Subject: New surveillance aircraft

Hello,

We are a small firm that builds unmanned aircraft to order, each fitted out for one customer: estates, forest offices and water boards that watch fences and river banks. We need an electric fixed-wing surveillance UAV, about 40 a year.

It should carry 0.5 kg of payload, camera included, and cruise at 17 m/s for 0.6 hours on 220 W. Our chargers suit 14.4 V packs. We want 5 kg at take-off with the standard camera. At full payload it should stall below 11 m/s, stand a 4 g pull-up and leave mown grass within 60 m, without a launcher. It lands on the same field, sometimes sinking at 1.8 m/s. We fly in dry weather, from 0 to 40 °C.

The standard camera weighs 250 g. Its body is 46 mm wide, 62 mm long and 44 mm high, with a lens 30 mm across and 26 mm long below, and two M3 threads 24 mm apart on top. It looks straight down. A 16:9 picture up to 50° wide must show no part of the aircraft, and no more than a tenth of the propeller's vibration at cruise may reach the camera. Our autopilot has M3 threads on a 30.5 mm square; we must reach its sockets without taking it out. Aerials get broken in handling, so none may stand outside.

Tracks and gates limit the span to 2.8 m. For the van it must come apart into pieces no longer than 1.2 m.

We must be able to make the motor dead from outside. A fault in the motor's or camera's supply must never take the controls with it.

Parts should cost under €4,500 an aircraft without the camera, with any tooling shared over the first 40.

Regards

The designer's answer:

**1. What the wing must lift**

I size for 6.0 kg, because I expect full payload and a printed structure to exceed the 5 kg aim. A 2.5 m span with a 400 mm chord at the panels, tapering to 245 mm, gives 0.88 m². With an assumed lift coefficient of 1.1, stall is √(2 × 58.9 / (1.225 × 0.88 × 1.1)) = 10 m/s. Using the whole 2.8 m with the same area would raise the root bending by 12%, and the stall speed doesn't need it.

**2. A clear nose, so the propeller goes aft**

The camera needs the nose and belly. A tractor propeller would take the nose. A pusher over a single boom would need its axis at least 165 mm above that boom; with the boom level with the balance point, 30 N there pitches the nose down by 5 N·m whenever the throttle opens. Two booms let the 330 mm propeller turn between them, 50 mm below the wing datum, with over 100 mm to each boom and 125 mm to the ground.

An inverted V joins the booms with two moving surfaces. The tail is light but small, 0.066 m² in all. Measured back from the panels' leading edge, I put the neutral point near 97 mm and the balance near 70 mm: 27 mm, or 8% of the mean chord. That is a thin margin, so balance needs its own means.

**3. Balance for each customer's camera**

The 0.84 kg pack sits against the nose bulkhead with the standard camera. Another 0.25 kg in the nose moves the balance 0.25 × 522 / 6.0 = 22 mm forward; sliding the pack back two 45 mm strap notches returns 13 mm. For a lighter camera there is a ballast seat in the nose.

**4. Skins without moulds**

Moulded composite skins would be lighter. But if moulds cost €40,000, an assumed figure, they add €1,000 to each of 40 aircraft. Carbon skins would also shield the aerials. I choose sintered PA12: no tooling, aerials inside, and ribs, hinge lugs and servo bays formed with the skin. The price is mass: 1.76 m² of 0.8 mm wing skin alone weighs 1.4 kg.

Carbon tubes carry the bending. At 4 g half the wing lifts 118 N, centred 484 mm outside the pod's flank: 57 N·m. The 18 × 16 mm joiner has a section modulus of 215 mm³, so alone it would see 265 MPa, about half of what I expect such a tube to bear. The panels' hollow 20 mm spars slide over its ends.

Nylon grows 2.3 mm along a main spar in 30 K and carbon hardly at all. Each spar is therefore bonded only at the panel root, slides in its other seats and has 4 mm free at its outer end.

**5. Landing on grass**

A belly landing would scrape the camera window, and take-off would need a launcher. So there are three 80 mm wheels. The main legs are one 5 mm bow of 7075-T6 aluminium, without pivots or dampers. At 1.8 m/s each leg takes 6.0 × 1.8² / 4 = 4.9 J; at 280 N and 39 mm of give it stores 5.5 J. With an estimated 50 mm of spread the root sees 280 × 233 / 208 = 314 MPa. I estimate 415 MPa at the edge of the larger lightening hole, against 480 MPa, so that edge is chamfered and needs a drop test.

The nose fork slides 22 mm against a spring of 13 to 125 N, which stores 1.5 J; a bump stop helps over the last 4 mm.

**6. Control forces**

I take 25 m/s, full deflection and a hinge coefficient of 0.3.

- Aileron: 383 Pa × 0.051 m² × 0.061 m × 0.3 = 0.36 N·m. A 0.75 N·m servo through a 16 mm arm and 24 mm horn gives 1.1 N·m peak and 0.38 N·m steadily.
- Ruddervator: 0.04 N·m needed; 0.50 N·m peak and 0.17 N·m steady available.
- Steering: 13 N on the tyre × 0.6 × 8 mm = 0.06 N·m; 0.94 N·m peak available.

Each surface turns on a 2 mm carbon rod in plastic bushes. Ball links set the neutral.

The 14 × 12 mm boom tubes are as large as the slim tail end takes. With 10 N on each, they bend about 11 mm at the tail (650 mm free, 100 GPa). That softens pitch control slightly.

**7. Power for motor and controls**

The propeller takes about 0.6 N·m at 10,000 rpm, or 630 W. At 770 rpm/V the motor needs 48 A for it and 60.5 A at its 0.75 N·m peak; fuse and controller are 80 A. The pack holds 14.4 × 12 = 173 Wh, and cruise uses 220 × 0.6 = 132 Wh.

The controls' supply branches off before the motor's fuse. An outside plug with a pull loop breaks only the motor's supply. Each side's servos have a 5 A rail, loaded to at most 3.8 A with all stalled. Camera and video transmitter share a fused 5 V rail of their own.

Until the motor's fuse blows, a dead short behind it could pull the pack too low for the autopilot. So a 30 g standby pack of 11.1 V, under the hatch behind the main one, also feeds the controls' board through a diode. With every servo stalled the board takes 65 W: that is 5.8 A of the standby pack's 10 A, and its 3.3 Wh would last three minutes. Even full, at 12.6 V, it lies below the 13.6 V at which the autopilot turns home, so it rests until the main pack dips.

Aileron and tail leads leave the pod through grommets, and the tail's run on inside the booms. There are plugs at each panel root and under each boom's front end. Scoops feed air past the motor and out of the cowl's open tail.

**8. A steady picture**

Four silicone balls of 2 N/mm carry the camera: 28 Hz with 250 g. Against 108 Hz from the propeller at cruise, 1 / ((108/28)² − 1) = 7% passes. The nose tyre leaves 34° clear fore and aft; a 16:9 picture 50° wide needs 29°.

**Making**

- Sintered PA12, painted outside: pod, wing, tail and covers. Wing panels come in three lengths of up to 305 mm, not counting tongues and spigots. Closed cavities need powder holes: ailerons and ruddervators have them in their ends.
- Laser-cut birch plywood: bulkheads, trays, gear plate and the ribs at the panel joints, all flat.
- Aluminium: horns and motor mount cut by laser; fork and steering arm milled; spinner nut turned. The bow is rolled before its holes are drilled, so it doesn't kink at them.
- Steel: axles and plunger turned.
- Bought: carbon tubes cut to length, servos, motor, propeller, bearings, tyres and most electronics.

**Assembly and service**

1. Glue frames and pod segments together, then bond in the joiners and fit the centre wing.
2. Bolt on the main gear; fit nose gear, camera and nose cone.
3. Fit motor, cowl, trays and speed controller; plug the avionics through the belly door.
4. Screw the boom tubes into their sockets, which clocks them, then glue on fairings and tail.
5. Build the panels, start them on the joiners, plug their leads, push them home and drive two M3 screws in each.
6. Press the standby pack on its hook-and-loop tape, strap in the main pack, plug in both, check throws, close the hatch, fit the propeller, check balance, and fit the arming plug last.

For the van, each panel releases with two screws; the booms and tail come off together with one screw a side, once the plug covers are off and the leads unplugged. The aileron and tail servos come out on their covers.

Unplug both packs after flying: the standby pack alone keeps the controls live, and would run flat. It lifts off its tape for charging. Charge it before each day's flying, then see that the controls wake on it alone, as the main pack would hide a flat one. A small charger for it comes with the aircraft, as yours suit 14.4 V packs.

**Check against the brief**

- Payload 0.5 kg: with the pack two notches back the balance lies at 70 − 22 + 13 = 61 mm, 36 mm ahead of the neutral point. Pitch control at the stall isn't shown there: the tail's force must be worked out before release, then tested.
- 17 m/s for 0.6 h on 220 W at 14.4 V: the pack holds enough; cruise power to be tested.
- 5 kg at take-off: missed, about 5.8 kg estimated. Moulded glass-fibre skins might save 0.7 of the 0.8 kg, with the last 0.1 kg still to be found in other pieces, but put about €1,000 of moulds on each aircraft at my assumed price. Before skins are ordered, would you rather have those, or accept the mass?
- Stall below 11 m/s: 10 m/s calculated, but 10.4 m/s in air at 40 °C. That is too close to rest on an assumed lift coefficient, so the wing's greatest lift must be worked out, with the tail's download, and the stall is to be tested.
- Take-off within 60 m: an assumed 16 N of net thrust on 6 kg reaches 14 m/s, where I expect the nose to lift at full payload, in 37 m; to be tested. The small tail sets that speed.
- 4 g and 1.8 m/s sink: calculated, to be load and drop tested. The hub spokes are also tight, at an estimated 39 of 48 MPa. PA12 is weaker at 40 °C, so I must redo that sum for a hot day and thicken the 2 mm spokes if they fall short.
- 0 to 40 °C: met for spar growth, 1.5 mm from a 20 °C build against 4 mm of room; cooling of motor and pack at 40 °C to be tested.
- Clear picture: met, 34° against 29°. Vibration: 7% calculated, to be tested.
- Camera fit: met, with M3 holes 24 mm apart and 52 mm between the ledges for its 46 mm body. Autopilot fit and access: met, with holes on a 30.5 mm square and its sockets over the belly door's 74 × 230 mm opening. Hidden aerials: met, all lie inside the pod's skin.
- Span: met, 2.5 m. Longest piece: met, booms with tail at 1,035 mm.
- Motor dead from outside: met, by the arming plug. Separate supplies: each has its own fuse, and the standby pack is there for the dip in pack voltage while the motor's fuse blows. That is to be tested: I won't release the aircraft for flight until the standby pack has kept the controls alive through a blown motor fuse on the bench. With it the aircraft comes to 5.8 + 0.25 = 6.05 kg at full payload, 1% above the 6.0 kg I size for. The stall stays at 10 m/s and the take-off run at 37 m; the 4 g and landing loads rise by 1%, which their margins cover. The aircraft must still be weighed: above 6.05 kg I must redo these sums.
- Cost: not costed. Mould-free skins, flat plywood and bought tubes serve it, but the parts must be priced with both kinds of skin before you choose, as the moulds' €1,000 counts towards your €4,500.

design.py (build123d, millimetres) builds the pieces and their assembly, and ends with product, the parts list, where each made piece names the folder of its shop programs. Its other words: bodies: what moves as one, the first standing still; joins: how the copies of a body hold; joints: a tree, each at 0 in the pose drawn; stops: copies that meet at the end of a range; loops: pins that close a linkage; rolls: how it runs on the floor; springs: their two ends; cables: drawn only; order: each copy with the way it comes from, and how far; show: about six seconds of the product at work; along: threaded on before the wire is fixed; bends: pressed aside as the other moves; yearly: how many are made in a year; spec: the ratings, loads, sizes and flows of such a product; drives: what moves each axis; tools: tool points with their payload; balances: it walks, flies, swims or balances. Part 1 of 4:

FILE: design.py
"""Twin-boom fixed-wing surveillance UAV with an inverted V tail and a pusher propeller.

x runs along the span (+x is the aircraft's left), y aft from the panels' leading edge, z up.
Airframe pieces share one origin, the wing datum: the leading edge line at the centre plane.
"""
import functools
from bisect import bisect
from collections import namedtuple
from itertools import accumulate
from math import atan, atan2, cos, degrees, hypot, pi, radians, sin, sqrt, tan

from build123d import *


# ---- General
WING_Z = 340  # wing datum above the floor
SKIN = 0.8  # wing, tail and boom skins
RIB = 0.9
BOND = 0.15  # glue line, a side
GAP = 0.5  # round hatches and covers
FAR = 2000  # beyond the aircraft

# ---- Wing
Foil = namedtuple("Foil", "thick camber lip hinge")  # shares of the chord
WING_FOIL = Foil(0.11, 0.03, 0.8, 0.815)  # flat-bottomed section
CREST = 0.4  # place of the greatest camber
EDGE = 1.2  # trailing edges
HALF_SPAN = 1250
KINK_X = 315  # the swept leading edge of the centre wing meets the straight one
ROOT_CHORD, TIP_CHORD = 400, 245
SWEEP = 12.8
BLEND_SPAN, BLEND_NOSE, BLEND_RISE = 62, 68, 14  # fillet between wing and pod
NOSE_SEAM_Y = 75  # between the centre wing's nose and its box
PANEL_SEAMS = (335, 640, 940, 1226)  # each segment fits the printer
CENTRE_RIBS = (150, 215)
PANEL_RIBS = (410, 485, 560, 672, 785, 860, 1010, 1085, 1160)
RIB_SLOTS, RIB_CAP = ((18, 80), (110, 175), (181, 235), (255, 305)), 3.5  # from y to y; what they leave under each face of the wing
SPIGOT = 7
JOINT_RIB = 2
INLET = ((102, 156), (176, 176), (102, 196))  # triangular panel line on the centre wing
INLET_GROOVE = (1.6, 0.5)  # wide, deep
SPAR_Z = 9
Spar = namedtuple("Spar", "y tube joiner bore length reach")  # the joiner runs through the centre wing; each panel's tube slides on its end
MAIN_SPAR = Spar(95, 20, 18, 16, 1000, 1020)
REAR_SPAR = Spar(245, 12, 10, 8, 820, 416)
JOINER_PLAY, TUBE_CHAMFER = 0.15, 0.5
# Nylon grows by 2.3 mm along a main spar in 30 K, carbon not at all. So each tube is bonded at one place, the joiners at the pod's flanks
# and the spars in a sleeve at the panel's root, and slides in all its other seats with 0.3 of play.
SPAR_ANCHOR, SPAR_END_ROOM = 10, 4  # the sleeve's length; free beyond the spar's outer end
LOCK_X, LOCK_YS = 322, (48, 205)  # screws that clamp each panel's two tongues in the centre wing
TONGUE, TONGUE_X, TONGUE_WEB = (9, 6), (316, 347), (1.2, 20)  # wide and thick; from tip to root; the wall that ties it to both skins: thick, long
LOCK_BOSS, LOCK_SINK = (10, 8), (6.8, 2.6)  # under each tongue: across, high above the wing's underside; for the screw's head: across, deep
LEAD_Y = 145  # cable way through the ribs
GROMMET = (16, 12, 2, 19, 1.5)  # hole, bore, panel, flange, flange's thickness
GROMMET_PLAY = 0.2  # the hole runs through two glued skins
LEAD_SOCKET, LEAD_PLUG, LEAD_MATE = (10, 5.5, 14), (8, 4, 10), 5  # wide, high, long; how deep they mate
PLUG_BAY_Y, PLUG_COVER, PLUG_OPENING = 132, (26, 48, 1.2), (20, 32)  # under each boom's front end
PITOT_AT, PITOT_MAST, PITOT_TUBE = (245, 122), (18, 7, 36), (4, 40)  # under the left wing

# ---- Winglet: side outline from the foot's nose over the top, then the spur behind the wing
FIN_THICK = 6
FIN_OUTLINE = ((36, 9), (100, 34), (146, 54), (200, 82), (250, 117), (288, 143), (316, 157), (334, 158), (338, 150), (318, 132), (287, 97), (270, 70), (261, 38), (270, 22), (294, 10))
FIN_HEEL = ((252, -1), (150, 4))
FOOT_RISE = 20  # the curved foot above the wing's skin

# ---- Ailerons and ruddervators
AILERON_END = 1172
AILERON_HINGES = (352, 545, 752, 958, 1152)
AILERON_HORN_X = 765
AILERON_RANGE, RUDDER_RANGE, STEER_RANGE = 20, 25, 30
END_GAP = 1.8
LUG, LUG_RADIUS = 4, 3  # a hinge lug's width and its eye
HINGE_ROD, HINGE_BUSH = 2, (3.5, 2.03)  # the rod is bonded in the surface, and turns in a bush in each lug: outside, bore
LUG_PLAY = (0.4, 1.6)  # a side: at the middle hinge, which locates the surface, and at the others, where the wing grows 0.9 more than the aileron in 30 K

# ---- Booms
BOOM_X, BOOM_TOP = 294, 33
BOOM_ROWS = ((150, 26, -6), (450, 26, -6), (1185, 17, 16))  # y, width, underside
BOOM_CORNER = 2.5
BOOM_SEAMS = (450, 745, 1040)
BOOM_TUBE = (14, 12)  # as large as the slim tail end takes
BOOM_TUBE_Y = (150, 1118)
BOOM_Z = BOOM_TOP - BOOM_ROWS[-1][1] / 2
BOOM_LOCK_Y, BOOM_END_ROOM = 380, 1  # a screw through the tube's lower wall sets it in its socket, clear of the socket's end
BOOM_KEY, BOOM_KEY_Z = (8, 3, 2), 14.6  # clocks each length of fairing to the one ahead
SKIRT_ROWS = ((205, 4, 3), (255, 12, 6), (305, 21, 9), (355, 31, 11), (399, 38, 12))  # y, fillet inboard and outboard
SKIRT_TAIL = ((408, 22, 7), (424, 10, 3.5), (448, 1.5, 1))

# ---- Tail
TAIL_FOIL = Foil(0.14, -0.02, 0.58, 0.62)  # cambered downward
TAIL_INCIDENCE = 4  # nose down: with its camber it meets the wing's pitching moment
TAIL_CHORD, TAIL_Y, TAIL_SLOPE, APEX_RADIUS = 90, 1080, 37, 55
TAIL_SPAN = BOOM_X / cos(radians(TAIL_SLOPE))  # from the sharp apex to the boom's axis
APEX_END = APEX_RADIUS * tan(radians(TAIL_SLOPE))
RUDDER_END = 344
RUDDER_HINGES = (58, 175, 300)
RUDDER_HORN_X = 250
TAIL_RIBS = (110, 175, 230, 338)
TAIL_SPAR = (5, 3, 8.5)  # outside, bore, behind the leading edge
TAIL_ROOM_END = 352
TAIL_SPAR_X = (APEX_END - 6, TAIL_ROOM_END + 3)

# ---- Pod: y, half width, belly, top
POD_FRONT = ((-548, 6, -82, -74, 3.5, 3.5), (-545, 18, -90, -66, 11, 10), (-537, 30, -98, -56, 19, 17), (-518, 41, -106, -38, 27, 24), (-476, 54, -114, -9, 32, 30),
             (-436, 63, -117, 10, 34, 32), (-380, 70, -119, 34, 36, 32), (-300, 76, -120, 60, 38, 32), (-230, 79, -120, 77, 38, 32), (-155, 80, -120, 88, 38, 32))
POD_AFT = ((208, 74, -120, 92, 38, 32), (260, 70, -117, 68, 36, 32), (310, 60, -109, 37, 34, 32), (360, 49, -98, 3, 32, 32), (413, 31, -81, -19, 30, 30))
POD_WALL = 0.8
NOSE_Y, HATCH_Y, GEAR_FRAME_Y, RIDGE_Y, FIREWALL_Y = -400, POD_FRONT[-1][0], 120, POD_AFT[0][0], 360  # seams
BELLY = POD_AFT[0][2]
BULKHEAD, FIREWALL, TRAY, GEAR_PLATE = 4, 6, 3, 8  # plywood
FLANGE = (5, 1.2)  # rings that the bulkheads are glued to: wide, thick
SILL = ((-432, -26), (HATCH_Y, 44))  # lower edge of the hatch
HATCH_NOSE_Y = -476
MAGNET_YS, MAGNET = (-375, -185), (6, 3)
NOTCH_Y = -210  # for a fingernail under the hatch's edge
VENT, VENTS = (40, 7), ((-30, -250), (30, -250))  # cooling slots and drains in the belly
RIDGE = ((92, 36), (90, 52), (85, 68), (73, 85), (57, 94), (36, 97))  # cowl rim, from its foot to its top
RIDGE_LIP, RIDGE_FOOT = 2, 5  # radii of its front edge and of its lower corners
SCOOP = ((76, 41), (87, 41), (85, 55), (78, 71), (75.5, 60))
LONGERON = (5, 4)
LONGERONS = [(side * x, z) for x, z in ((50, -100), (55, -30)) for side in (1, -1)]
CONE_SCREW_Y, CONE_LUG = -410, 2  # the nose cone is screwed to the camera bracket: from above under the hatch, and through the belly
CONE_EAR, CONE_FOOT = (52, -34), (16, -115)  # x and z of the bracket's faces
BALLAST_SEAT = (0, -528, -78)  # takes an M4 screw with washers of 30 mm, up to 220 g
DOOR_Y, DOOR_HALF, DOOR_LEDGE = (-146, 108), 41, 4  # avionics door in the belly
DOOR_SCREWS = [(x, y) for x in (-28, 28) for y in (DOOR_Y[0] + 6, DOOR_Y[1] - 6)]
WINDOW_D, WINDOW_THICK = 36, 2

# ---- Landing gear
WHEEL_D, TYRE = 80, 16
TRACK, MAIN_Y, NOSE_WHEEL_Y = 446, 176, -348
AXLE_Z = WHEEL_D / 2
LEG_RADIUS, LEG_FLAT = 173, 40
LEG_THICK, LEG_WIDE = 5, (50, 15)  # wide at the root and at the axle; the rear edge is straight
LEG_TAPER = (32, 54)  # degrees from the root at which the front edge starts to run in, and at which its curve turns
LEG_Y = MAIN_Y - (LEG_WIDE[0] - LEG_WIDE[1]) / 2
LEG_HOLES, LEG_HOLE_EDGE = ((34, 20), (58, 12)), 0.4  # degrees from the root, diameter; chamfer
LEG_BOLTS, WAVE_WASHER = [(x, y) for x in (27, -27) for y in (-14, 14)], (9, 4.3, 0.5)
AXLE_D, AXLE_PITCH, AXLE_HEAD = 5, 0.8, (9, 1.8)
BEARING = (5, 13, 4, 15, 1)  # F695: bore, outside, width, flange, flange's thickness
HUB_WIDTH, HUB_RIM, HUB_SLEEVE = 16, (54, 11), 15
HUB_SPOKES = (8, 2, 10)  # number, thick, deep along the axle: the wheels lean as the bow spreads
LEAD_IN = 0.3  # chamfers on bores and shaft ends
STANDOFF, SPACER_D, AXLE_STEP = 2, 6.8, 0.5  # the spacers, and the step under the main axle's head, touch only the inner rings
FORK_WIDE, FORK_GAP, FORK_DEEP = 30, HUB_WIDTH + 2 * STANDOFF, 11
FORK_ARCH, FORK_CROWN, FORK_TOP = 55, 63, 104  # above the axle
CHEEKS = (18, 11)  # outside, between
FORK_PIN_Z, PIN_D, PIN_HOLE = 98, 3, 2.98
PLUNGER = (6, 67)
STRUT_D, STRUT_Z, STRUT_TRAVEL = 10, (131, 280), 22
BUMP_STOP, SPRING_WASHER = (10, 10), (16, 10.1, 1)  # outside, high; outside, bore, thick
COLLAR = (16, 8)
BUSH = (10, 12, 7, 18, 1)  # bore, outside, length, flange, flange's thickness
BLOCK_Z = (-112, -69)
BLOCK_SCREWS = [(side * 30, z) for z in (-72, -98) for side in (1, -1)]
KEEL_Z, KEEL_TAB, KEEL_GRIP = (-110, -71), 9, 28  # from the nose gear block to the hatch bulkhead
STEER_ARM, STEER_HUB = 20, (18, 8)
STEER_SCREW, STEER_SCREW_Z, STEER_SEAT = 16, 3.2, 8.3  # M3 across hub and tube: length, above the hub's foot, the head's flat from the axis
STEER_END_PLAY = 0.5
# Round the steering tube, over the fork: 13 to 125 N, 1.5 J before the bump stop's share
COLLAR_Z, SPRING_Z = WING_Z + BLOCK_Z[0] - BUSH[4] - COLLAR[1], AXLE_Z + FORK_TOP + SPRING_WASHER[2]
SPRING = dict(wire=1.8, outer=14.2, active_coils=11, free_length=76.5, fitted_length=COLLAR_Z - SPRING_Z)

# ---- Servos and linkages
Servo = namedtuple("Servo", "length thick pitch ear up down axis arm stall")
WING_SERVO = Servo(30, 10, 35, 2, 6, 25, 6.5, 16, 0.75)
TAIL_SERVO = Servo(23.5, 8, 28.5, 1.5, 4, 13, 4.5, 13, 0.38)
ARM_THICK, ARM_LIFT = 2, 4.5  # servo arm: thickness, its middle above the case
LINK_D, LINK_HOLE, LINK_SCREW = 2, 2.1, 10  # M2 rods, and the screws that clamp their balls to arm and horn
BALL, BALL_LIFT, BALL_HIGH = 4.8, 3, 5  # its centre and its top above the arm
BALL_SOCKET, ROD_END = (7, 3.4, 13, 4.2), 6  # eye, wide, long from the centre, shank; from the ball's centre to the rod's end
AILERON_ROD, RUDDER_ROD, STEER_ROD = 60, 34, 40  # between centres; the sockets' threads set each 1.5 mm either way
HORN_FOOT = (4, 16)  # behind the hinge line; it reaches up to that line
Linkage = namedtuple("Linkage", "servo rod horn neck seat way")  # neck: where the horn leaves the skin; seat: the cover's inner face under the hinge line
AILERON_LINK = Linkage(WING_SERVO, AILERON_ROD, 24, 15, -7.6, 1)
RUDDER_LINK = Linkage(TAIL_SERVO, RUDDER_ROD, 17, 11, -4, -1)
SERVO_LEAD = 9  # from the servo to its plug, which lies beside it on the cover

# ---- Propeller drive: the thrust line lies below the trailing edge
THRUST_Z = -50
MOTOR_D, MOTOR_LENGTH, STATOR, MOTOR_SHAFT, MOTOR_CIRCLE = 42.5, 45, (35, 20), 5, 25
MOTOR_VENT, MOTOR_VENT_CIRCLE = 6, 27  # four cooling inlets in the motor's base, carried through mount and firewall
MOUNT_THICK, MOUNT_CIRCLE = 3, 60
COWL_SCREW_X, COWL_LUG, COWL_PILOT = 38, 3.5, 2
PROP_D, PROP_PITCH, PROP_HUB = 330, 203, (22, 12)
PROP_SEAT, STUD = 12, (8, 22)  # the motor's own propeller driver: height, M8 stud
SPINNER = (18, 36)
MOUNT_Y = FIREWALL_Y + FIREWALL / 2
MOTOR_Y = MOUNT_Y + MOUNT_THICK
PROP_Y = MOTOR_Y + MOTOR_LENGTH + PROP_SEAT

# ---- Equipment
# The neutral point lies near y = 97. With 250 g of camera, and the pack against the nose bulkhead, the aircraft balances near y = 70, cruises
# with its ruddervators level and lifts its nose at 12.5 m/s. For a heavier camera the pack goes back a notch or two; a lighter one is made up
# on the ballast seat. With pack and hatch off it balances near y = 150, and stays on its nose wheel.
TRAY_Z, BATTERY_TRAY_Z = -86, -49  # undersides; the avionics hang under their tray, with their plugs toward the belly door
BATTERY, BATTERY_Y = (76, 88, 66), -353
BATTERY_TRAY_Y, BATTERY_TRAY_WIDE = (NOSE_Y + BULKHEAD / 2, -165), 82
BATTERY_TONGUE, BATTERY_TRAY_SLOT = (30, 8), (16, 92)  # wide, long; the tongue stands through the nose bulkhead, and the slot lightens the tray
BATTERY_FRAME_Y = -202
BATTERY_POSTS = [(x, BATTERY_FRAME_Y) for x in (-34, 34)]
STRAP, STRAP_PITCH = (20, 1.2), 45
STRAP_YS = [BATTERY_Y + (k - 0.5) * STRAP_PITCH for k in range(4)]
AVIONICS_Y, AVIONICS_WIDE = (-131, 93), 70
AVIONICS_POSTS = [(x, y) for x in (-28, 28) for y in (-124, 86)]
BOARD, BOARD_Y, BOARD_LIFT = (66, 100, 1.6), -12, 5
XH_PITCH = 2.5  # the board's plugs, JST XH
BOARD_HOLES = [(x, y) for x in (-29, 29) for y in (-46, 46)]
BOARD_PLUGS = {"battery": (0, -43.5), "autopilot": (0, 45), "right aileron": (27.5, 33), "right ruddervator": (27.5, 21), "throttle": (27.5, 9),
               "left aileron": (-27.5, 33), "left ruddervator": (-27.5, 21), "steering": (-27.5, 9), "payload": (-27.5, -3.75), "standby": (27.5, -3.75)}
AUTOPILOT, AUTOPILOT_Y, AUTOPILOT_HOLES = (38, 38, 14), 62, 30.5
AUTOPILOT_PLUGS = {"telemetry": (-10, -14), "board": (0, -14), "video": (10, -14), "current": (-13, -5), "camera": (-13, 3), "switch": (-13, 11),
                   "GNSS": (13, -5), "receiver": (13, 3), "airspeed": (0, 13)}
# the nose tyre stays out of it up to 34 degrees, which is 57 across.
CAMERA, CAMERA_Y, LENS = (46, 62, 44), -452, (30, 26)
CAMERA_Z, CAMERA_PLATE, CAMERA_SCREWS = -34, (84, 48, 2), ((-12, 0), (12, 0))  # the camera's top, under its plate
# The plate rests on four hollow silicone balls of 2 N/mm: 28 Hz with 250 g of camera, against 108 Hz of the propeller in cruise.
ISOLATOR, ISOLATOR_HIGH, ISOLATOR_WALL = 14, 12, 1  # across; between the plates
ISOLATOR_NECK, ISOLATOR_LIP = (8, 5), (10.5, 1.5)  # outside and bore; across and thick
ISOLATORS = [(x, y) for x in (-34, 34) for y in (-17, 17)]
BRACKET, LEDGE_X, LEDGE_Z = 2.5, (26, 43), CAMERA_Z - ISOLATOR_HIGH  # the bracket's back; its ledges, as thick as the plate, on both sides of the camera
PANEL_Z = -54  # arming plug, safety switch and speed controller, on the pod's flanks under the wing roots
XT90, MR60, XT30, PLUG_DEEP = (21, 10.3), (20.5, 8.5), (10.2, 5.2), 7  # power plugs: long, wide; how deep they mate
ARMING_Y, ARMING_EYE = 76, 18  # a finger pulls the plug by its loop
SWITCH_Y, SWITCH_D, SWITCH_WELL = 10, 8, (18, 4)
FUSE, FUSE_X = (36, 14, 9), 21  # the motor's, beside the power module
ESC, ESC_Y, ESC_FLANGE, ESC_FINS = (32, 68, 10), 58, (36, 88, 1.5), (8, 60, 7)  # fins: number, long, high
ESC_SCREWS, ESC_SOCKET_Y = ((0, -39), (0, 39)), 20
POWER_MODULE, POWER_MODULE_X, POWER_MODULE_Y = (34, 20, 12), -20, -180
STANDBY, STANDBY_Y, STANDBY_PLUG_X = (56, 18, 18), -204, 20  # between the power module and the main pack's last notch
TELEMETRY, TELEMETRY_AT = (28, 48, 10), (-18, -92)
VIDEO, VIDEO_AT = (30, 30, 8), (18, -92)
RECEIVER, RECEIVER_Y = (20, 32, 8), 10  # under the roof, away from the transmitters
GNSS, GNSS_Y = (38, 38, 11), -70
CONTROL_ANTENNA, TELEMETRY_ANTENNA, VIDEO_ANTENNA = (40, 8, 1), (80, 12, 1), (24, 10, 1)  # strips inside the nylon skin
TELEMETRY_ANTENNA_AT, VIDEO_ANTENNA_AT = (-135, -30), (-100, -72)  # y and z, on the left flank and on the right

# ---- Screws
PILOT = {2.2: 1.7, 2.9: 2.3}  # thread-forming screws
CLEAR = {2.2: 2.5, 2.9: 3.2, 3: 3.4, 4: 4.5}
INSERT_HOLE, INSERT_LENGTH, LONG_INSERT = 4, 4, 6  # M3 heat-set inserts
LOOSE_HOLE = 3.8  # for M3, between printed pieces
LOCK_SCREW = 12
TEE_NUT, TEE_NUT_HIGH = (5.5, 15, 1.1), 6  # M4: barrel, flange, sheet
LOCK_NUTS = {2: (4, 1.6, 2.2), 3: (5.5, 3, 4), 5: (8, 4.7, 6.2)}  # ISO 10511: across flats, hexagon's height, height

AIRFRAME = Location((0, 0, WING_Z))
SIDES = {"left": 1, "right": -1}


# ================================================================ Plain shapes
def slab(x=(-FAR, FAR), y=(-FAR, FAR), z=(-FAR, FAR)):
    (x0, x1), (y0, y1), (z0, z1) = sorted(x), sorted(y), sorted(z)
    return Solid.make_box(x1 - x0, y1 - y0, z1 - z0, Plane((x0, y0, z0)))


def rod(start, way, d, length):
    return Solid.make_cylinder(d / 2, length, Plane(start, z_dir=way))


def about(middle, size):
    return middle - size / 2, middle + size / 2


def across(y):
    """Sketch plane at the station y: its x is x, its y is z, and it faces forward."""
    return Plane.XZ.offset(-y)


def mirrored(part):
    with BuildPart() as other:
        add(part)
        mirror(about=Plane.YZ, mode=Mode.REPLACE)
    return other.part


def spline(points):
    return Edge.make_spline([Vector(p) for p in points], parameters=list(range(len(points))))


def closed(curve, *corners):
    """A curve, shut by straight lines through the corners."""
    points = [curve @ 1, *map(Vector, corners), curve @ 0]
    return Wire([curve, *(Edge.make_line(a, b) for a, b in zip(points, points[1:]))])


def through(xs, values, x):
    """The value at x of a smooth curve through the given ones that never overshoots them."""
    rates = [(b - a) / (q - p) for a, b, p, q in zip(values, values[1:], xs, xs[1:])]
    slopes = [rates[0], *(2 * p * q / (p + q) if p * q > 0 else 0 for p, q in zip(rates, rates[1:])), rates[-1]]
    k = min(max(bisect(xs, x) - 1, 0), len(rates) - 1)
    h = xs[k + 1] - xs[k]
    t = (x - xs[k]) / h
    return (1 - t) ** 2 * ((1 + 2 * t) * values[k] + t * h * slopes[k]) + t * t * ((3 - 2 * t) * values[k + 1] + (t - 1) * h * slopes[k + 1])


# ================================================================ Outer form: wing and tail
def foil_heights(foil, chord, f):
    """Height of the camber line and half thickness at the share f of the chord (NACA four-digit)."""
    camber = foil.camber * (1 - ((f - CREST) / (CREST if f < CREST else 1 - CREST)) ** 2)
    half = 5 * foil.thick * (0.2969 * sqrt(f) - 0.126 * f - 0.3516 * f ** 2 + 0.2843 * f ** 3 - 0.1036 * f ** 4)
    return chord * camber, chord * half + f * EDGE / 2


def foil_points(foil, chord, inset=0.0, upto=1.0, swell=None):
    """(y, z) from the underside's end round the nose to the top's end. swell(f, top) moves a point forward and away from the camber line."""
    def point(t):
        f = upto * (1 - cos(pi * t / 2))
        camber, half = foil_heights(foil, chord, f)
        forward, up = swell(f, t > 0) if swell else (0, 0)
        return Vector(f * chord - forward, camber + (half + up) * (1 if t > 0 else -1))

    points = []
    for t in (k / 16 for k in range(-16, 17)):
        way = (point(t + 1e-4) - point(t - 1e-4)).normalized()
        depth = inset(abs(t)) if callable(inset) else inset
        points.append(point(t) + Vector(way.Y, -way.X) * depth)
    return [(p.X, p.Y) for p in points]


def leading_edge(x):
    return -max(KINK_X - x, 0) * tan(radians(SWEEP))


def wing_chord(x):
    return ROOT_CHORD - leading_edge(x) - max(x - KINK_X, 0) * (ROOT_CHORD - TIP_CHORD) / (HALF_SPAN - KINK_X)


def wing_heights(x, y):
    """Underside and top of the wing."""
    camber, half = foil_heights(WING_FOIL, wing_chord(x), min((y - leading_edge(x)) / wing_chord(x), 1))
    return camber - half, camber + half


def wing_section(x, inset=0.0, upto=1.0, swell=None):
    return closed(spline([(x, leading_edge(x) + y, z) for y, z in foil_points(WING_FOIL, wing_chord(x), inset, upto, swell)]))


def wing_loft(xs, inset=0.0, upto=1.0):
    return Solid.make_loft([wing_section(x, inset, upto) for x in xs], ruled=True)


def tail_section(x, inset=0.0, upto=1.0):
    return closed(spline([(x, y, z) for y, z in foil_points(TAIL_FOIL, TAIL_CHORD, inset, upto)]))


def tail_loft(xs, inset=0.0, upto=1.0):
    return Solid.extrude(Face(tail_section(xs[0], inset, upto)), (xs[1] - xs[0], 0, 0))


POD_TAPER = (POD_AFT[0][1] - POD_FRONT[-1][1]) / (RIDGE_Y - HATCH_Y)


def pod_side(y):
    """The pod's flat flank, on which the wing sits."""
    return POD_FRONT[-1][1] + POD_TAPER * (y - HATCH_Y)


def blend_section(out, wall, upto):
    """Section of the wing root's fillet, parallel to the pod's flank and so far out from it."""
    x, rest = pod_side(0) + out, max(1 - out / BLEND_SPAN, 0)
    share, steep = rest ** 2.5, 2.5 * rest ** 1.5 / BLEND_SPAN

    def swell(f, top):
        return BLEND_NOSE * share * max(1 - f / 0.5, 0) ** 3, BLEND_RISE * share * 3.5 * sqrt(f) * max(1 - f, 0) ** 3

    def inset(t):
        return wall * hypot(1, steep * (BLEND_RISE + (BLEND_NOSE - BLEND_RISE) * (1 - t) ** 6))

    points = [(leading_edge(x) + y, z) for y, z in foil_points(WING_FOIL, wing_chord(x), inset, upto, swell)]
    return closed(spline([(pod_side(y) + out, y, z) for y, z in points]))


@functools.cache
def centre_wing(wall=0.0):
    """One half of the centre wing; with a wall, the room inside it."""
    upto, start = (0.98, GROMMET[2] - POD_WALL) if wall else (1, 0)
    blend = [blend_section(start + (BLEND_SPAN - start) * k / 6, wall, upto) for k in range(7)]
    outer = [blend[-1], wing_section(KINK_X, wall, upto), wing_section(PANEL_SEAMS[0] + bool(wall), wall, upto)]
    return Solid.make_loft(blend).fuse(Solid.make_loft(outer, ruled=True))


# The left tail half: x runs from the sharp apex down to the boom, y along its chord, z is square to its top.
APEX_Z = BOOM_Z + BOOM_X * tan(radians(TAIL_SLOPE))
TAIL = Location((0, TAIL_Y + TAIL_CHORD / 2, APEX_Z), (0, TAIL_SLOPE, 0)) * Rot(TAIL_INCIDENCE, 0, 0) * Pos(0, -TAIL_CHORD / 2, 0)


def tail_point(x, y):
    """On the tail's camber line."""
    return Vector(x, y, foil_heights(TAIL_FOIL, TAIL_CHORD, y / TAIL_CHORD)[0])


# ================================================================ Outer form: booms and pod
def rounded_section(y, half, bottom, top, upper, lower, x=0.0, true_arcs=False):
    """A rectangle across y with rounded corners."""
    arcs = []
    for turn, side, z, r in ((0, 1, top - upper, upper), (90, -1, top - upper, upper), (180, -1, bottom + lower, lower), (270, 1, bottom + lower, lower)):
        arcs.append([Vector(x + side * (half - r) + r * cos(radians(turn + a)), y, z + r * sin(radians(turn + a))) for a in (0, 45, 90)])

    def corner(a, middle, b):
        tip = (a + b) / 2 + (middle - (a + b) / 2) * (1 + sqrt(2))
        return Edge.make_three_point_arc(a, middle, b) if true_arcs else Edge.make_bezier(a, a + (tip - a) * 0.552, b + (tip - b) * 0.552, b)
    return Wire([e for arc, after in zip(arcs, arcs[1:] + arcs[:1]) for e in (corner(*arc), Edge.make_line(arc[2], after[0]))])


def boom_loft(ys, inset=0.0, x=0.0):
    def section(y):
        (y0, w0, z0), (y1, w1, z1) = BOOM_ROWS[:2] if y <= BOOM_ROWS[1][0] else BOOM_ROWS[1:]
        t = (y - y0) / (y1 - y0)
        return rounded_section(y, (w0 + t * (w1 - w0)) / 2 - inset, z0 + t * (z1 - z0) + inset, BOOM_TOP - inset, BOOM_CORNER - inset, BOOM_CORNER - inset, x)
    return Solid.make_loft([section(y) for y in ys], ruled=True)


def boom_skirt():
    """The fillets between the boom's flanks and the wing, which run out behind the trailing edge."""
    def section(y, inboard, outboard):
        flanks = []
        for side, reach in ((-1, inboard), (1, outboard)):
            flank = BOOM_X + side * (BOOM_ROWS[0][1] / 2 - 0.4)
            foot = flank + side * (reach + 0.4)
            low = wing_heights(foot, y)[1] - 0.2
            rise = min(0.6 * (BOOM_TOP - low), 1.5 * inboard)
            arc = [(flank, y, low + rise), (flank + side * 0.36 * (reach + 0.4), y, low + 0.36 * rise), (foot, y, low)]
            flanks.append([*map(Vector, arc), Vector(foot, y, low - 0.9)])
        a, b = flanks
        lines = ((a[2], a[3]), (a[3], b[3]), (b[3], b[2]), (b[0], a[0]))
        return Wire([Edge.make_bezier(a[0], a[1] * 2 - (a[0] + a[2]) / 2, a[2]), *(Edge.make_line(*line) for line in lines[:3]),
                     Edge.make_bezier(b[2], b[1] * 2 - (b[0] + b[2]) / 2, b[0]), Edge.make_line(*lines[3])])
    return [Solid.make_loft([section(*row) for row in rows]) for rows in (SKIRT_ROWS, SKIRT_ROWS[-1:] + SKIRT_TAIL)]


def pod_row(y, wall=0.0):
    """Half width, belly, top and corner radii of the pod at y; with a wall, of the room inside."""
    def outer(at):
        if y < HATCH_Y:
            run = [sqrt(row[0] - POD_FRONT[0][0] + 0.3) for row in POD_FRONT]
            return [through(run, column, sqrt(at - POD_FRONT[0][0] + 0.3)) for column in list(zip(*POD_FRONT))[1:]]
        rows = (POD_FRONT[-1], POD_AFT[0]) if y <= RIDGE_Y else POD_AFT
        return [through([row[0] for row in rows], column, at) for column in list(zip(*rows))[1:]]

    half, bottom, top, upper, lower = outer(y)
    side, under, over = (wall * hypot(1, (b - a) / 0.2) for a, b in list(zip(outer(y - 0.1), outer(y + 0.1)))[:3])
    return half - side, bottom + under, top - over, upper - (side + over) / 2, lower - (side + under) / 2


def pod_loft(ys, wall, ruled=False):
    return Solid.make_loft([rounded_section(y, *pod_row(y, wall)) for y in ys], ruled)


@functools.cache
def pod_front(wall=0.0):
    tip, start = POD_FRONT[0][0], 0.075 if wall else 0
    return pod_loft([tip + (HATCH_Y - tip) * (start + (1 - start) * k / 24) ** 2 for k in range(25)], wall)


@functools.cache
def pod_middle(wall=0.0):
    return pod_loft((HATCH_Y, RIDGE_Y), wall, ruled=True)


@functools.cache
def pod_aft(wall=0.0):
    return pod_loft([RIDGE_Y + (POD_AFT[-1][0] - RIDGE_Y) * k / 8 for k in range(9)], wall)


def cowl_rim(wall=0.0):
    """The raised rim over the pod's rear, with an air scoop at each foot; with a wall, the room inside it."""
    def section(y, narrow, top, inset=wall):
        (wide, foot), crest, top, r = RIDGE[0], RIDGE[-1][1], top - inset, RIDGE_FOOT - inset
        half = [Vector(x * (narrow - inset / wide), y, foot + inset + (z - foot) * (top - foot - inset) / (crest - foot)) for x, z in RIDGE]
        corner, half[0] = half[0], half[0] + (half[1] - half[0]).normalized() * r
        right = [corner - (r, 0, 0), corner, *half]
        left = [Vector(-p.X, y, p.Z) for p in right[::-1]]
        arch = Edge.make_spline([*right[2:], Vector(0, y, top), *left[:-2]], parameters=[0.25, 1, 2, 3.3, 4.5, 5.8, 8, 10.2, 11.5, 12.7, 14, 15, 15.75])
        return Wire([Edge.make_bezier(*right[:3]), arch, Edge.make_bezier(*left[-3:]), Edge.make_line(left[-1], right[0])])

    front, crest = RIDGE_Y - 3, RIDGE[-1][1]
    rim = Solid.make_loft([section(front + (wall or RIDGE_LIP), 1, crest), section(RIDGE_Y + 4, 1, crest), section(RIDGE_Y + 54, 0.7, 58)], ruled=True)
    if wall:
        return rim
    return rim.fuse(Solid.make_loft([section(front + RIDGE_LIP * (1 - cos(a)), 1, crest, RIDGE_LIP * (1 - sin(a))) for a in (0, pi / 6, pi / 3, pi / 2)]))


def scoop_mouth(side):
    with BuildPart() as mouth:
        with BuildSketch(across(RIDGE_Y)) as outline:
            Polygon(*[(side * x, z) for x, z in SCOOP[::side]], align=None)
            fillet(outline.vertices().group_by(Axis.Y)[0], 2.5)
            fillet(outline.vertices().filter_by(lambda v: SCOOP[0][1] + 5 < v.Y < SCOOP[3][1]), 25)
            fillet(outline.vertices().sort_by(Axis.Y)[-1], 0.8)
        extrude(amount=4)
    return mouth.part


def hatch_zone(gap=0.0):
    """All that lies above the hatch's lower edge."""
    (y0, z0), (y1, z1) = SILL
    nose = Vector(HATCH_NOSE_Y, pod_row(HATCH_NOSE_Y)[2])
    beyond = nose + (nose - Vector(y0, z0)) * 0.5
    slope = (z1 - z0) / (y1 - y0)
    end = y1 - gap if gap else y1 + 1
    with BuildPart() as zone:
        with BuildSketch(Plane.YZ):
            Polygon((beyond.X, beyond.Y + gap), (y0 + 2 * gap, z0 + 2 * gap * slope), (end, z1 + (end - y1) * slope), (end, 200), (beyond.X, 200), align=None)
        extrude(amount=200, both=True)
    return zone.part


def winglet_foot(wall=0.0):
    """The wing's tip, whose top curves up into the fin."""
    start, end = PANEL_SEAMS[-1], HALF_SPAN - FIN_THICK + 1

    def section(x, share):
        def swell(f, top):
            hump = sin(pi * min(f, 1) ** 1.3) ** 2
            slope = 2 * FOOT_RISE * hump * sqrt(share) / (end - straight)
            return 0, top * (FOOT_RISE * share * hump - wall * (hypot(1, 1.2 * slope) - 1))
        return wing_section(x, wall, 0.9 if wall else 1, swell)

    straight = start + SPIGOT + 1
    curve = [section(straight + (end - straight) * k / 4, (k / 4) ** 2) for k in range(5)]
    parts = [Solid.make_loft([section(start, 0), curve[0]], ruled=True), Solid.make_loft(curve), Solid.make_loft([curve[-1], section(HALF_SPAN - 0.5 - 1.2 * bool(wall), 0.6)], ruled=True)]
    return parts[0].fuse(*parts[1:])


def fin_outline():
    with BuildSketch(Plane.YZ) as outline:
        with BuildLine():
            Spline(*FIN_OUTLINE)
            Polyline(FIN_OUTLINE[-1], *FIN_HEEL, FIN_OUTLINE[0])
        make_face()
    return outline.sketch


# ================================================================ Pod
def pod_opening(y, inset):
    return Solid.extrude(Face(rounded_section(y - 10, *pod_row(y, POD_WALL + inset))), (0, 20, 0))


def pod_ring(y, way, wide=FLANGE[0]):
    """The flange whose face at y a bulkhead is glued to; way is the side that it lies on."""
    return slab(y=(y, y + way * FLANGE[1])) - pod_opening(y, wide)


SILL_SLOPE = atan2(SILL[1][1] - SILL[0][1], SILL[1][0] - SILL[0][0])
SILL_NORMAL = Vector(0, -sin(SILL_SLOPE), cos(SILL_SLOPE))


def sill_height(y):
    return SILL[0][1] + (y - SILL[0][0]) * tan(SILL_SLOPE)


MAGNETS = [Plane((side * (pod_row(y)[0] - 6), y, sill_height(y)), (1, 0, 0), SILL_NORMAL) for y in MAGNET_YS for side in (1, -1)]


def sill(wide, ys):
    """A ledge on both sides of the hatch's lower edge, with the magnets' pads."""
    stations = [ys[0] - 1 + (ys[1] - ys[0] + 2) * k / 6 for k in range(7)]
    edge = [(pod_row(y)[0] - wide, y) for y in stations]
    with BuildPart() as ledge:
        add(Plane((0, *SILL[0]), (1, 0, 0), SILL_NORMAL) * slab(x=(-200, 200), z=(-FLANGE[1], FLANGE[1])))
        add(slab(y=ys), mode=Mode.INTERSECT)
        with BuildSketch():
            Polygon(*edge, *[(-x, y) for x, y in edge[::-1]], align=None)
        extrude(amount=200, both=True, mode=Mode.SUBTRACT)
        for place in MAGNETS:
            outward = 1 if place.origin.X > 0 else -1
            add(place * slab((-4.5 * outward, 9 * outward), (-4.5, 4.5), (-MAGNET[1] - 1, MAGNET[1] + 1)))
    return ledge.part


def magnet_pockets():
    return [rod(place.origin - SILL_NORMAL * MAGNET[1], SILL_NORMAL, MAGNET[0] + 2 * BOND, 2 * MAGNET[1]) for place in MAGNETS]


WINDOW_Z = -114


CONE_SCREWS = [Plane((side * x, CONE_SCREW_Y, z), z_dir=(0, 0, way)) for (x, z), way in ((CONE_EAR, 1), (CONE_FOOT, -1)) for side in (1, -1)]
BALLAST_PLANE = Plane(BALLAST_SEAT, z_dir=(0, 1, 0))


def make_nose_cone():
    face, (ear_x, ear_z), (foot_x, foot_z) = NOSE_Y - BULKHEAD / 2, CONE_EAR, CONE_FOOT
    ys, feet = (CONE_SCREW_Y - 6, face), about(0, 2 * foot_x + 12)
    lugs = [slab((side * (ear_x - 5), side * FAR), ys, (ear_z, ear_z + CONE_LUG)) for side in (1, -1)] + [slab(feet, ys, (-FAR, foot_z))]
    seat = rod((0, CAMERA_Y, WINDOW_Z + WINDOW_THICK + 1.5), (0, 0, -1), WINDOW_D + 5, 20)
    ballast = [rod(BALLAST_SEAT, (0, -1, 0), 10, 30), *(BALLAST_PLANE * slab(*cross, (-30, -1)) for cross in ((about(0, RIB), (-50, 50)), ((-50, 50), about(0, RIB))))]
    with BuildPart() as nose:
        add(pod_front() & slab(y=(-FAR, NOSE_Y)))
        add(pod_front(POD_WALL).cut(pod_ring(face, -1) - slab(feet, z=(-FAR, foot_z + 10)), seat, *lugs, *ballast), mode=Mode.SUBTRACT)
        add(hatch_zone(), mode=Mode.SUBTRACT)
        with Locations(*[place.offset(CONE_LUG + 3) for place in CONE_SCREWS]):
            CounterBoreHole(CLEAR[3] / 2, 3.3, 3, CONE_LUG + 4)
        with Locations(BALLAST_PLANE):
            Hole(2.5, 14)
        with Locations(Plane((0, CAMERA_Y, WINDOW_Z + WINDOW_THICK - 10), z_dir=(0, 0, -1))):
            CounterBoreHole(WINDOW_D / 2 - 2, WINDOW_D / 2 + BOND, 10, 14)
    return nose.part.fix()


def make_front_pod():
    front, back = NOSE_Y + BULKHEAD / 2, HATCH_Y - BULKHEAD / 2
    with BuildPart() as frame:  # under the battery tray
        add(slab(y=about(BATTERY_FRAME_Y, 1.2), z=(-FAR, BATTERY_TRAY_Z)))
        with BuildSketch(across(BATTERY_FRAME_Y)):
            with Locations((0, -86)):
                RectangleRounded(124, 50, 16)
        extrude(amount=1, both=True, mode=Mode.SUBTRACT)
        add(slab(y=about(BATTERY_FRAME_Y, 8), z=(BATTERY_TRAY_Z - 1.2, BATTERY_TRAY_Z)))
        with Locations(*[(x, y, BATTERY_TRAY_Z - 5) for x, y in BATTERY_POSTS]):
            Cylinder(3.5, 10)
    with BuildPart() as pod:
        add(pod_front() & slab(y=(NOSE_Y, FAR)))
        add(pod_front(POD_WALL).cut(pod_ring(front, 1), pod_ring(back, -1), sill(7, (front, back)), frame.part), mode=Mode.SUBTRACT)
        add(hatch_zone(), mode=Mode.SUBTRACT)
        add(magnet_pockets(), mode=Mode.SUBTRACT)
        with Locations(*[(x, y, BATTERY_TRAY_Z) for x, y in BATTERY_POSTS]):
            Hole(PILOT[2.9] / 2, 11)
        with Locations((0, NOSE_WHEEL_Y, BELLY)):
            Hole(COLLAR[0] / 2 + 1.5, 6)
        with BuildSketch(Plane.XY.offset(BELLY - 1)):
            with Locations(*VENTS):
                SlotOverall(*VENT, rotation=90)
        extrude(amount=4, mode=Mode.SUBTRACT)
        add(rod((3.5 - pod_row(NOTCH_Y)[0], NOTCH_Y, sill_height(NOTCH_Y) + 7), (-1, 0, 0), 20, 10), mode=Mode.SUBTRACT)
    return pod.part


HATCH_NOSE = Plane((0, HATCH_NOSE_Y, pod_row(HATCH_NOSE_Y)[2]), (1, 0, 0), (0, pod_row(HATCH_NOSE_Y - 1)[2] - pod_row(HATCH_NOSE_Y + 1)[2], 2))


def make_hatch():
    """Its tongue hooks under the nose cone, and four magnets hold it down."""
    ledge = sill(5, (NOSE_Y + BULKHEAD, HATCH_Y - BULKHEAD))
    under = -POD_WALL - 0.8
    with BuildPart() as hatch:
        add(pod_front() & hatch_zone(GAP))
        add(pod_front(POD_WALL) - ledge, mode=Mode.SUBTRACT)
        add(magnet_pockets(), mode=Mode.SUBTRACT)
        with BuildSketch(Plane(HATCH_NOSE.location * Plane.YZ.location)):
            Polygon((-6, under - 0.4), (-6, under - 1.4), (12, under - 1.4), (12, -0.9), (4, -0.7), (4, under), (-3, under), align=None)
        extrude(amount=10, both=True)
    return hatch.part


def flank(side, y, z):
    """A place on the outside of the pod's flank: z points out, y along the pod."""
    return Plane((side * pod_side(y), y, z), (0, 0, 1), (side, -POD_TAPER, 0))


def lead_hole(side):
    """For the grommet through the pod's flank and the wing's root."""
    return flank(side, LEAD_Y, SPAR_Z) * rod((0, 0, -3), (0, 0, 1), GROMMET[0] + GROMMET_PLAY, 6)


def spar_collars(spar):
    return [rod((side * (pod_row(spar.y)[0] - 8), spar.y, SPAR_Z), (side, 0, 0), spar.joiner + 4, 20) for side in (1, -1)]


def joiner_bore(spar):
    return rod((-FAR, spar.y, SPAR_Z), (1, 0, 0), spar.joiner + 2 * BOND, 2 * FAR)


DOOR_THICK = 1
ARMING_SEAT, ESC_SEAT = flank(1, ARMING_Y, PANEL_Z), flank(-1, ESC_Y, PANEL_Z)
SWITCH_SEAT = flank(1, SWITCH_Y, PANEL_Z).offset(-SWITCH_WELL[1])


def make_mid_pod():
    front, back, top = HATCH_Y + BULKHEAD / 2, GEAR_FRAME_Y - BULKHEAD / 2, TRAY_Z + TRAY
    frame = slab(about(0, 2 * DOOR_HALF + 5), (front + 1, back - 1), (-FAR, BELLY + 3))
    bosses = [rod((x, y, BELLY), (0, 0, 1), 8, 9) for x, y in DOOR_SCREWS]
    with BuildPart() as seats:  # two bars for the avionics tray; seats for the arming socket, safety switch and speed controller
        for y in sorted({y for x, y in AVIONICS_POSTS}):
            add([slab(y=about(y, 6), z=(top, top + RIB)), slab(y=about(y, RIB), z=(top, top + 9))])
        add([rod((x, y, top), (0, 0, 1), 7, 8) for x, y in AVIONICS_POSTS])
        add(ARMING_SEAT * slab(about(0, XT90[1] + 5), about(0, XT90[0] + 5), (-5, 1)))
        add(SWITCH_SEAT * rod((0, 0, -2), (0, 0, 1), SWITCH_WELL[0] + 2, SWITCH_WELL[1] + 3))
        add([ESC_SEAT * rod((x, y, 1), (0, 0, -1), 7, 10) for x, y in ESC_SCREWS])
    with BuildPart() as pod:
        add(pod_middle() & slab(y=(-FAR, GEAR_FRAME_Y)))
        add(pod_middle(POD_WALL).cut(pod_ring(front, 1), pod_ring(back, -1), frame, *bosses, *seats.solids(), *spar_collars(MAIN_SPAR)), mode=Mode.SUBTRACT)
        add(joiner_bore(MAIN_SPAR), mode=Mode.SUBTRACT)
        with BuildSketch(Plane.XY.offset(BELLY + DOOR_THICK)):  # the door's recess
            with Locations((0, sum(DOOR_Y) / 2)):
                RectangleRounded(2 * (DOOR_HALF + GAP), DOOR_Y[1] - DOOR_Y[0] + 2 * GAP, 5)
        extrude(amount=-5, mode=Mode.SUBTRACT)
        with BuildSketch(Plane.XY.offset(BELLY)):
            with Locations((0, sum(DOOR_Y) / 2)):
                RectangleRounded(2 * (DOOR_HALF - DOOR_LEDGE), DOOR_Y[1] - DOOR_Y[0] - 24, 3)
        extrude(amount=10, mode=Mode.SUBTRACT)
        with Locations(*[(x, y, BELLY) for x, y in DOOR_SCREWS]):
            Hole(INSERT_HOLE / 2, 10)
        with Locations(*[Plane((x, y, top), z_dir=(0, 0, -1)) for x, y in AVIONICS_POSTS]):
            Hole(PILOT[2.9] / 2, 10)
        with Locations(SWITCH_SEAT.offset(SWITCH_WELL[1] + 1)):
            CounterBoreHole(SWITCH_D / 2 + BOND, SWITCH_WELL[0] / 2, SWITCH_WELL[1] + 1, 12)
        with Locations(ARMING_SEAT):
            Box(XT90[1] + 2 * BOND, XT90[0] + 2 * BOND, 12, mode=Mode.SUBTRACT)
        with BuildSketch(ESC_SEAT.offset(1)):
            RectangleRounded(ESC[0] + 2 * GAP, ESC[1] + 2 * GAP, 2.5)
            with Locations(*ESC_SCREWS):
                Circle(PILOT[2.9] / 2)
        extrude(amount=-12, mode=Mode.SUBTRACT)
    return pod.part


GEAR_PLATE_Y, GEAR_PLATE_WIDE, GEAR_TAB, GEAR_FRAME = (GEAR_FRAME_Y + BULKHEAD / 2, 202), 82, 28, 1.6
GEAR_YOKE = ((47, -74), (47, -22), (61, 36))  # its inner edge, from the lower bar to the post's top, which lies above the wing's root
FLOOR = BELLY + POD_WALL
LONGERON_Y = (NOSE_Y - BULKHEAD / 2, GEAR_PLATE_Y[1] + 2)

def make_rear_pod():
    front, back = GEAR_FRAME_Y + BULKHEAD / 2, FIREWALL_Y - FIREWALL / 2
    with BuildPart() as frame:  # behind the gear plate; the gear yoke is glued to its face
        with BuildSketch(across(GEAR_PLATE_Y[1])):
            Rectangle(400, 400)
            with Locations((0, -12)):
                RectangleRounded(88, 184, 16, mode=Mode.SUBTRACT)
            with Locations((0, 32)):
                RectangleRounded(126, 102, 28, mode=Mode.SUBTRACT)
            with Locations((0, -65)):
                RectangleRounded(120, 50, 10, mode=Mode.SUBTRACT)
        extrude(amount=-GEAR_FRAME)
        for x, z in LONGERONS:
            add(rod((x, LONGERON_Y[1] + 1.5, z), (0, -1, 0), LONGERON[0] + 3, LONGERON_Y[1] + 1 - GEAR_PLATE_Y[1]))
    plate_way = slab(about(0, GEAR_PLATE_WIDE + 1), z=(-FAR, FLOOR + GEAR_PLATE + 2))
    room = pod_middle(POD_WALL).fuse(pod_aft(POD_WALL))
    with BuildPart() as pod:
        add(pod_middle().fuse(pod_aft()) & slab(y=(GEAR_FRAME_Y, FIREWALL_Y)))
        add(cowl_rim())
        add(room.cut(pod_ring(front, 1) - plate_way, pod_ring(back, -1, 9), frame.part, *spar_collars(REAR_SPAR)), mode=Mode.SUBTRACT)
        add(cowl_rim(1.3), mode=Mode.SUBTRACT)
        add([scoop_mouth(1), scoop_mouth(-1), lead_hole(1), lead_hole(-1), joiner_bore(REAR_SPAR)], mode=Mode.SUBTRACT)
        add([rod((x, LONGERON_Y[1], z), (0, -1, 0), LONGERON[0] + 2 * BOND, 10) for x, z in LONGERONS], mode=Mode.SUBTRACT)
        add(slab(about(0, GEAR_TAB + 2 * BOND), (GEAR_PLATE_Y[1] - 1, GEAR_PLATE_Y[1] + 4), (FLOOR, FLOOR + GEAR_PLATE + BOND)), mode=Mode.SUBTRACT)
        with Locations(*[(x, LEG_Y + y, BELLY) for x, y in LEG_BOLTS]):
            Hole(CLEAR[4] / 2, 3)
    return pod.part


def make_motor_cowl():
    """Open at its tail, where the cooling air leaves"""
    bosses = [rod((side * COWL_SCREW_X, MOUNT_Y, THRUST_Z), (0, 1, 0), 9, 50) for side in (1, -1)]
    with BuildPart() as cowl:
        add(pod_aft() & slab(y=(FIREWALL_Y, POD_AFT[-1][0] - 1)))
        add(pod_aft(POD_WALL).cut(pod_ring(MOUNT_Y, 1), *bosses), mode=Mode.SUBTRACT)
        for side in (1, -1):
            add(rod((side * COWL_SCREW_X, MOUNT_Y, THRUST_Z), (0, 1, 0), CLEAR[2.9], 5), mode=Mode.SUBTRACT)
            add(rod((side * COWL_SCREW_X, MOUNT_Y + COWL_LUG, THRUST_Z), (0, 1, 0), 6.6, 60), mode=Mode.SUBTRACT)
    return cowl.part


def make_avionics_door():
    """Uncovers the plugs of board and autopilot; nothing hangs on it"""
    with BuildPart() as door:
        with BuildSketch():
            with Locations((0, sum(DOOR_Y) / 2)):
                RectangleRounded(2 * DOOR_HALF, DOOR_Y[1] - DOOR_Y[0], 5 - GAP)
        extrude(amount=DOOR_THICK)
        with Locations(*[(x, sum(DOOR_Y) / 2, 0) for x in (-33, 33)]):
            Box(RIB, DOOR_Y[1] - DOOR_Y[0] - 30, 4.5, align=(Align.CENTER, Align.CENTER, Align.MIN))
        with Locations(*DOOR_SCREWS):
            Hole(LOOSE_HOLE / 2, 3)
    return door.part


# ================================================================ Plywood frames
def bulkhead_outline(y, thick, inset=BOND):
    """Fits inside the skins on both sides of the seam at y, and lines them up."""
    rows = [pod_row(y + way * thick / 2, POD_WALL + inset) for way in (-1, 0, 1)]
    half, bottom, top, upper, lower = (round(pick(column), 1) for pick, column in zip((min, max, min, max, max), zip(*rows)))
    return across(0).to_local_coords(Face(rounded_section(0, half, bottom, top, upper, lower, true_arcs=True)))


CAMERA_LEAD, CAMERA_GROMMET = (-14, -59), (10, 7, BULKHEAD, 12.5, 1.5)  # its hole in the nose bulkhead, and the grommet there


def make_nose_bulkhead():
    with BuildPart() as bulkhead:
        with BuildSketch():
            add(bulkhead_outline(NOSE_Y, BULKHEAD))
            with Locations((0, -13)):  # narrower than the pack, which stops against it
                RectangleRounded(68, 54, 14, mode=Mode.SUBTRACT)
            with Locations((0, -85)):
                RectangleRounded(40, 24, 8, mode=Mode.SUBTRACT)
            with Locations((0, BATTERY_TRAY_Z + TRAY / 2)):
                Rectangle(BATTERY_TONGUE[0] + GAP, TRAY + 2 * BOND, mode=Mode.SUBTRACT)
            with Locations(CAMERA_LEAD):
                Circle((CAMERA_GROMMET[0] + GROMMET_PLAY) / 2, mode=Mode.SUBTRACT)
            with Locations(*LONGERONS):
                Circle(LONGERON[0] / 2 + BOND, mode=Mode.SUBTRACT)
            with Locations(*BLOCK_SCREWS):
                Circle(CLEAR[3] / 2, mode=Mode.SUBTRACT)
        extrude(amount=BULKHEAD)
    return bulkhead.part


def ring_frame(y, slot_zs, slot_wide):
    """Its lower bar has a slot for the tab of keel or gear plate."""
    with BuildPart() as bulkhead:
        with BuildSketch():
            add(bulkhead_outline(y, BULKHEAD))
            with Locations((0, -8)):
                RectangleRounded(88, 172, 16, mode=Mode.SUBTRACT)
            with Locations((0, 28)):
                RectangleRounded(132, 100, 28, mode=Mode.SUBTRACT)
            with Locations((0, -63)):
                RectangleRounded(132, 48, 12, mode=Mode.SUBTRACT)
            with Locations(*LONGERONS):
                Circle(LONGERON[0] / 2 + BOND, mode=Mode.SUBTRACT)
            with Locations((0, sum(slot_zs) / 2)):
                Rectangle(slot_wide + 2 * BOND, slot_zs[1] - slot_zs[0] + 2 * BOND, mode=Mode.SUBTRACT)
        extrude(amount=BULKHEAD)
    return bulkhead.part


def make_hatch_bulkhead():
    return ring_frame(HATCH_Y, (KEEL_Z[0], KEEL_Z[0] + KEEL_TAB), BULKHEAD)


def make_gear_bulkhead():
    return ring_frame(GEAR_FRAME_Y, (FLOOR - GEAR_PLATE, FLOOR + GEAR_PLATE), GEAR_TAB)


def make_gear_yoke():
    """Stands on the gear plate's rear end and takes the landing up the pod's flanks to the wing's root. It passes the flange at the rear pod's mouth."""
    top = GEAR_YOKE[-1][1]
    with BuildPart() as yoke:
        with BuildSketch():
            add(bulkhead_outline(GEAR_FRAME_Y, BULKHEAD, FLANGE[0] + GAP))
            with BuildSketch(mode=Mode.PRIVATE) as window:
                half = [*GEAR_YOKE, (100, top), (100, 100)]
                Polygon(*half, *[(-x, z) for x, z in half[::-1]], align=None)
                fillet(window.vertices().group_by(Axis.Y)[0], 20)
            add(window.sketch, mode=Mode.SUBTRACT)
            with Locations((0, FLOOR)):
                Rectangle(GEAR_PLATE_WIDE + 2 * BOND, 2 * GEAR_PLATE, mode=Mode.SUBTRACT)
            with Locations(*LONGERONS):
                Circle(LONGERON[0] / 2 + BOND, mode=Mode.SUBTRACT)
        extrude(amount=BULKHEAD)
    return yoke.part


KEEL_Y = (NOSE_WHEEL_Y + BUSH[3] / 2 + GAP, HATCH_Y - BULKHEAD / 2)


def make_keel():
    """Takes the nose leg's moment off the nose bulkhead; x is aft and y is up in the aircraft."""
    (front, back), (low, high) = KEEL_Y, KEEL_Z
    tab = back + BULKHEAD - GAP
    with BuildPart() as keel:
        with BuildSketch():
            Polygon((front, low), (tab, low), (tab, low + KEEL_TAB), (back, low + KEEL_TAB), (back, low + KEEL_TAB + 5), (front + KEEL_GRIP + 5, high), (front, high), align=None)
            for y, z, d in ((-290, -92, 18), (-262, -94, 15), (-236, -96, 12)):
                with Locations((y, z)):
                    Circle(d / 2, mode=Mode.SUBTRACT)
        extrude(amount=BULKHEAD)
    return keel.part


MOUNT_HOLES = [(MOUNT_CIRCLE / 2 * cos(radians(a)), MOUNT_CIRCLE / 2 * sin(radians(a))) for a in (45, 135, 225, 315)]
MOTOR_HOLES = [(MOTOR_CIRCLE / 2 * cos(radians(a)), MOTOR_CIRCLE / 2 * sin(radians(a))) for a in (0, 90, 180, 270)]
MOTOR_VENTS = [(x * MOTOR_VENT_CIRCLE / MOUNT_CIRCLE, y * MOTOR_VENT_CIRCLE / MOUNT_CIRCLE) for x, y in MOUNT_HOLES]
AIR_SLOT, AIR_SLOT_Z = (26, 14), 26  # above and below the thrust line; the motor's leads pass the lower one


def make_firewall():
    with BuildPart() as wall:
        with BuildSketch():
            add(bulkhead_outline(FIREWALL_Y, FIREWALL))
            with Locations((0, THRUST_Z)):
                Circle(6, mode=Mode.SUBTRACT)
                with Locations(*MOTOR_VENTS):
                    Circle(MOTOR_VENT / 2 + GAP, mode=Mode.SUBTRACT)
                with Locations((0, AIR_SLOT_Z), (0, -AIR_SLOT_Z)):
                    SlotOverall(*AIR_SLOT, mode=Mode.SUBTRACT)
                with Locations((23, 0), (-23, 0)):
                    Circle(5.5, mode=Mode.SUBTRACT)
                with Locations(*MOUNT_HOLES):
                    Circle(TEE_NUT[0] / 2, mode=Mode.SUBTRACT)
        extrude(amount=FIREWALL)
        with Locations((COWL_SCREW_X, THRUST_Z, FIREWALL), (-COWL_SCREW_X, THRUST_Z, FIREWALL)):
            Hole(COWL_PILOT / 2)
    return wall.part


def make_gear_plate():
    front, back = GEAR_PLATE_Y
    with BuildPart() as plate:
        with BuildSketch():
            with Locations((0, (front + back) / 2)):
                Rectangle(GEAR_PLATE_WIDE, back - front)
                Rectangle(GEAR_TAB, back - front + 2 * (BULKHEAD - 0.5))
            with Locations(*[(x, LEG_Y + y) for x, y in LEG_BOLTS]):
                Circle(TEE_NUT[0] / 2, mode=Mode.SUBTRACT)
        extrude(amount=GEAR_PLATE)
    return plate.part


def make_battery_tray():
    """Shields the pack from the steering gear. Its tongue lies in the nose bulkhead, and the straps in its notches. The face grain runs fore and aft."""
    front, back = BATTERY_TRAY_Y
    with BuildPart() as tray:
        with BuildSketch():
            with Locations((0, (front + back) / 2)):
                RectangleRounded(BATTERY_TRAY_WIDE, back - front, 5)
            with Locations((0, front)):
                RectangleRounded(BATTERY_TONGUE[0], 2 * BATTERY_TONGUE[1], 1.5)
            with Locations(*[(side * (BATTERY[0] / 2 + 5), y) for side in (1, -1) for y in STRAP_YS]):
                RectangleRounded(10, STRAP[0] + 4, 1.5, mode=Mode.SUBTRACT)
            with Locations((0, STRAP_YS[2] + STRAP_PITCH / 2)):
                SlotOverall(*BATTERY_TRAY_SLOT[::-1], rotation=90, mode=Mode.SUBTRACT)
            with Locations(*BATTERY_POSTS):
                Circle(CLEAR[2.9] / 2, mode=Mode.SUBTRACT)
        extrude(amount=TRAY)
    return tray.part


AUTOPILOT_SCREWS = [(x * AUTOPILOT_HOLES / 2, y * AUTOPILOT_HOLES / 2) for x in (-1, 1) for y in (-1, 1)]


def make_avionics_tray():
    front, back = AVIONICS_Y
    with BuildPart() as tray:
        with BuildSketch():
            with Locations((0, (front + back) / 2)):
                RectangleRounded(AVIONICS_WIDE, back - front, 4)
            with Locations((0, BOARD_Y)):
                RectangleRounded(48, 84, 8, mode=Mode.SUBTRACT)
                with Locations(*BOARD_HOLES):
                    Circle(CLEAR[3] / 2, mode=Mode.SUBTRACT)
            with Locations((0, AUTOPILOT_Y)):
                Circle(11, mode=Mode.SUBTRACT)
                with Locations(*AUTOPILOT_SCREWS):
                    Circle(CLEAR[3] / 2, mode=Mode.SUBTRACT)
            with Locations(*AVIONICS_POSTS):
                Circle(CLEAR[2.9] / 2, mode=Mode.SUBTRACT)
        extrude(amount=TRAY)
    return tray.part


JOINT_RIB_END = 0.775  # of the chord
JOINT_RIB_SLOTS, JOINT_RIB_CAP = ((20, 78), (110, 126), (164, 233), (257, 298)), 5


def rib_slot(x, front, back, cap):
    """Follows the wing's section, so far under its faces."""
    ys = (front, (front + back) / 2, back)
    lows, highs = ([(y, wing_heights(x, y)[top] + way * cap) for y in ys] for top, way in ((0, 1), (1, -1)))
    with BuildSketch() as slot:
        Polygon(lows[0], lows[2], *highs[::-1], align=None)
        corners = slot.vertices().filter_by(lambda v: abs(v.X - ys[1]) > 1)
        fillet(corners, min(6, 0.35 * min(high[1] - low[1] for low, high in zip(lows, highs))))
    return slot.sketch
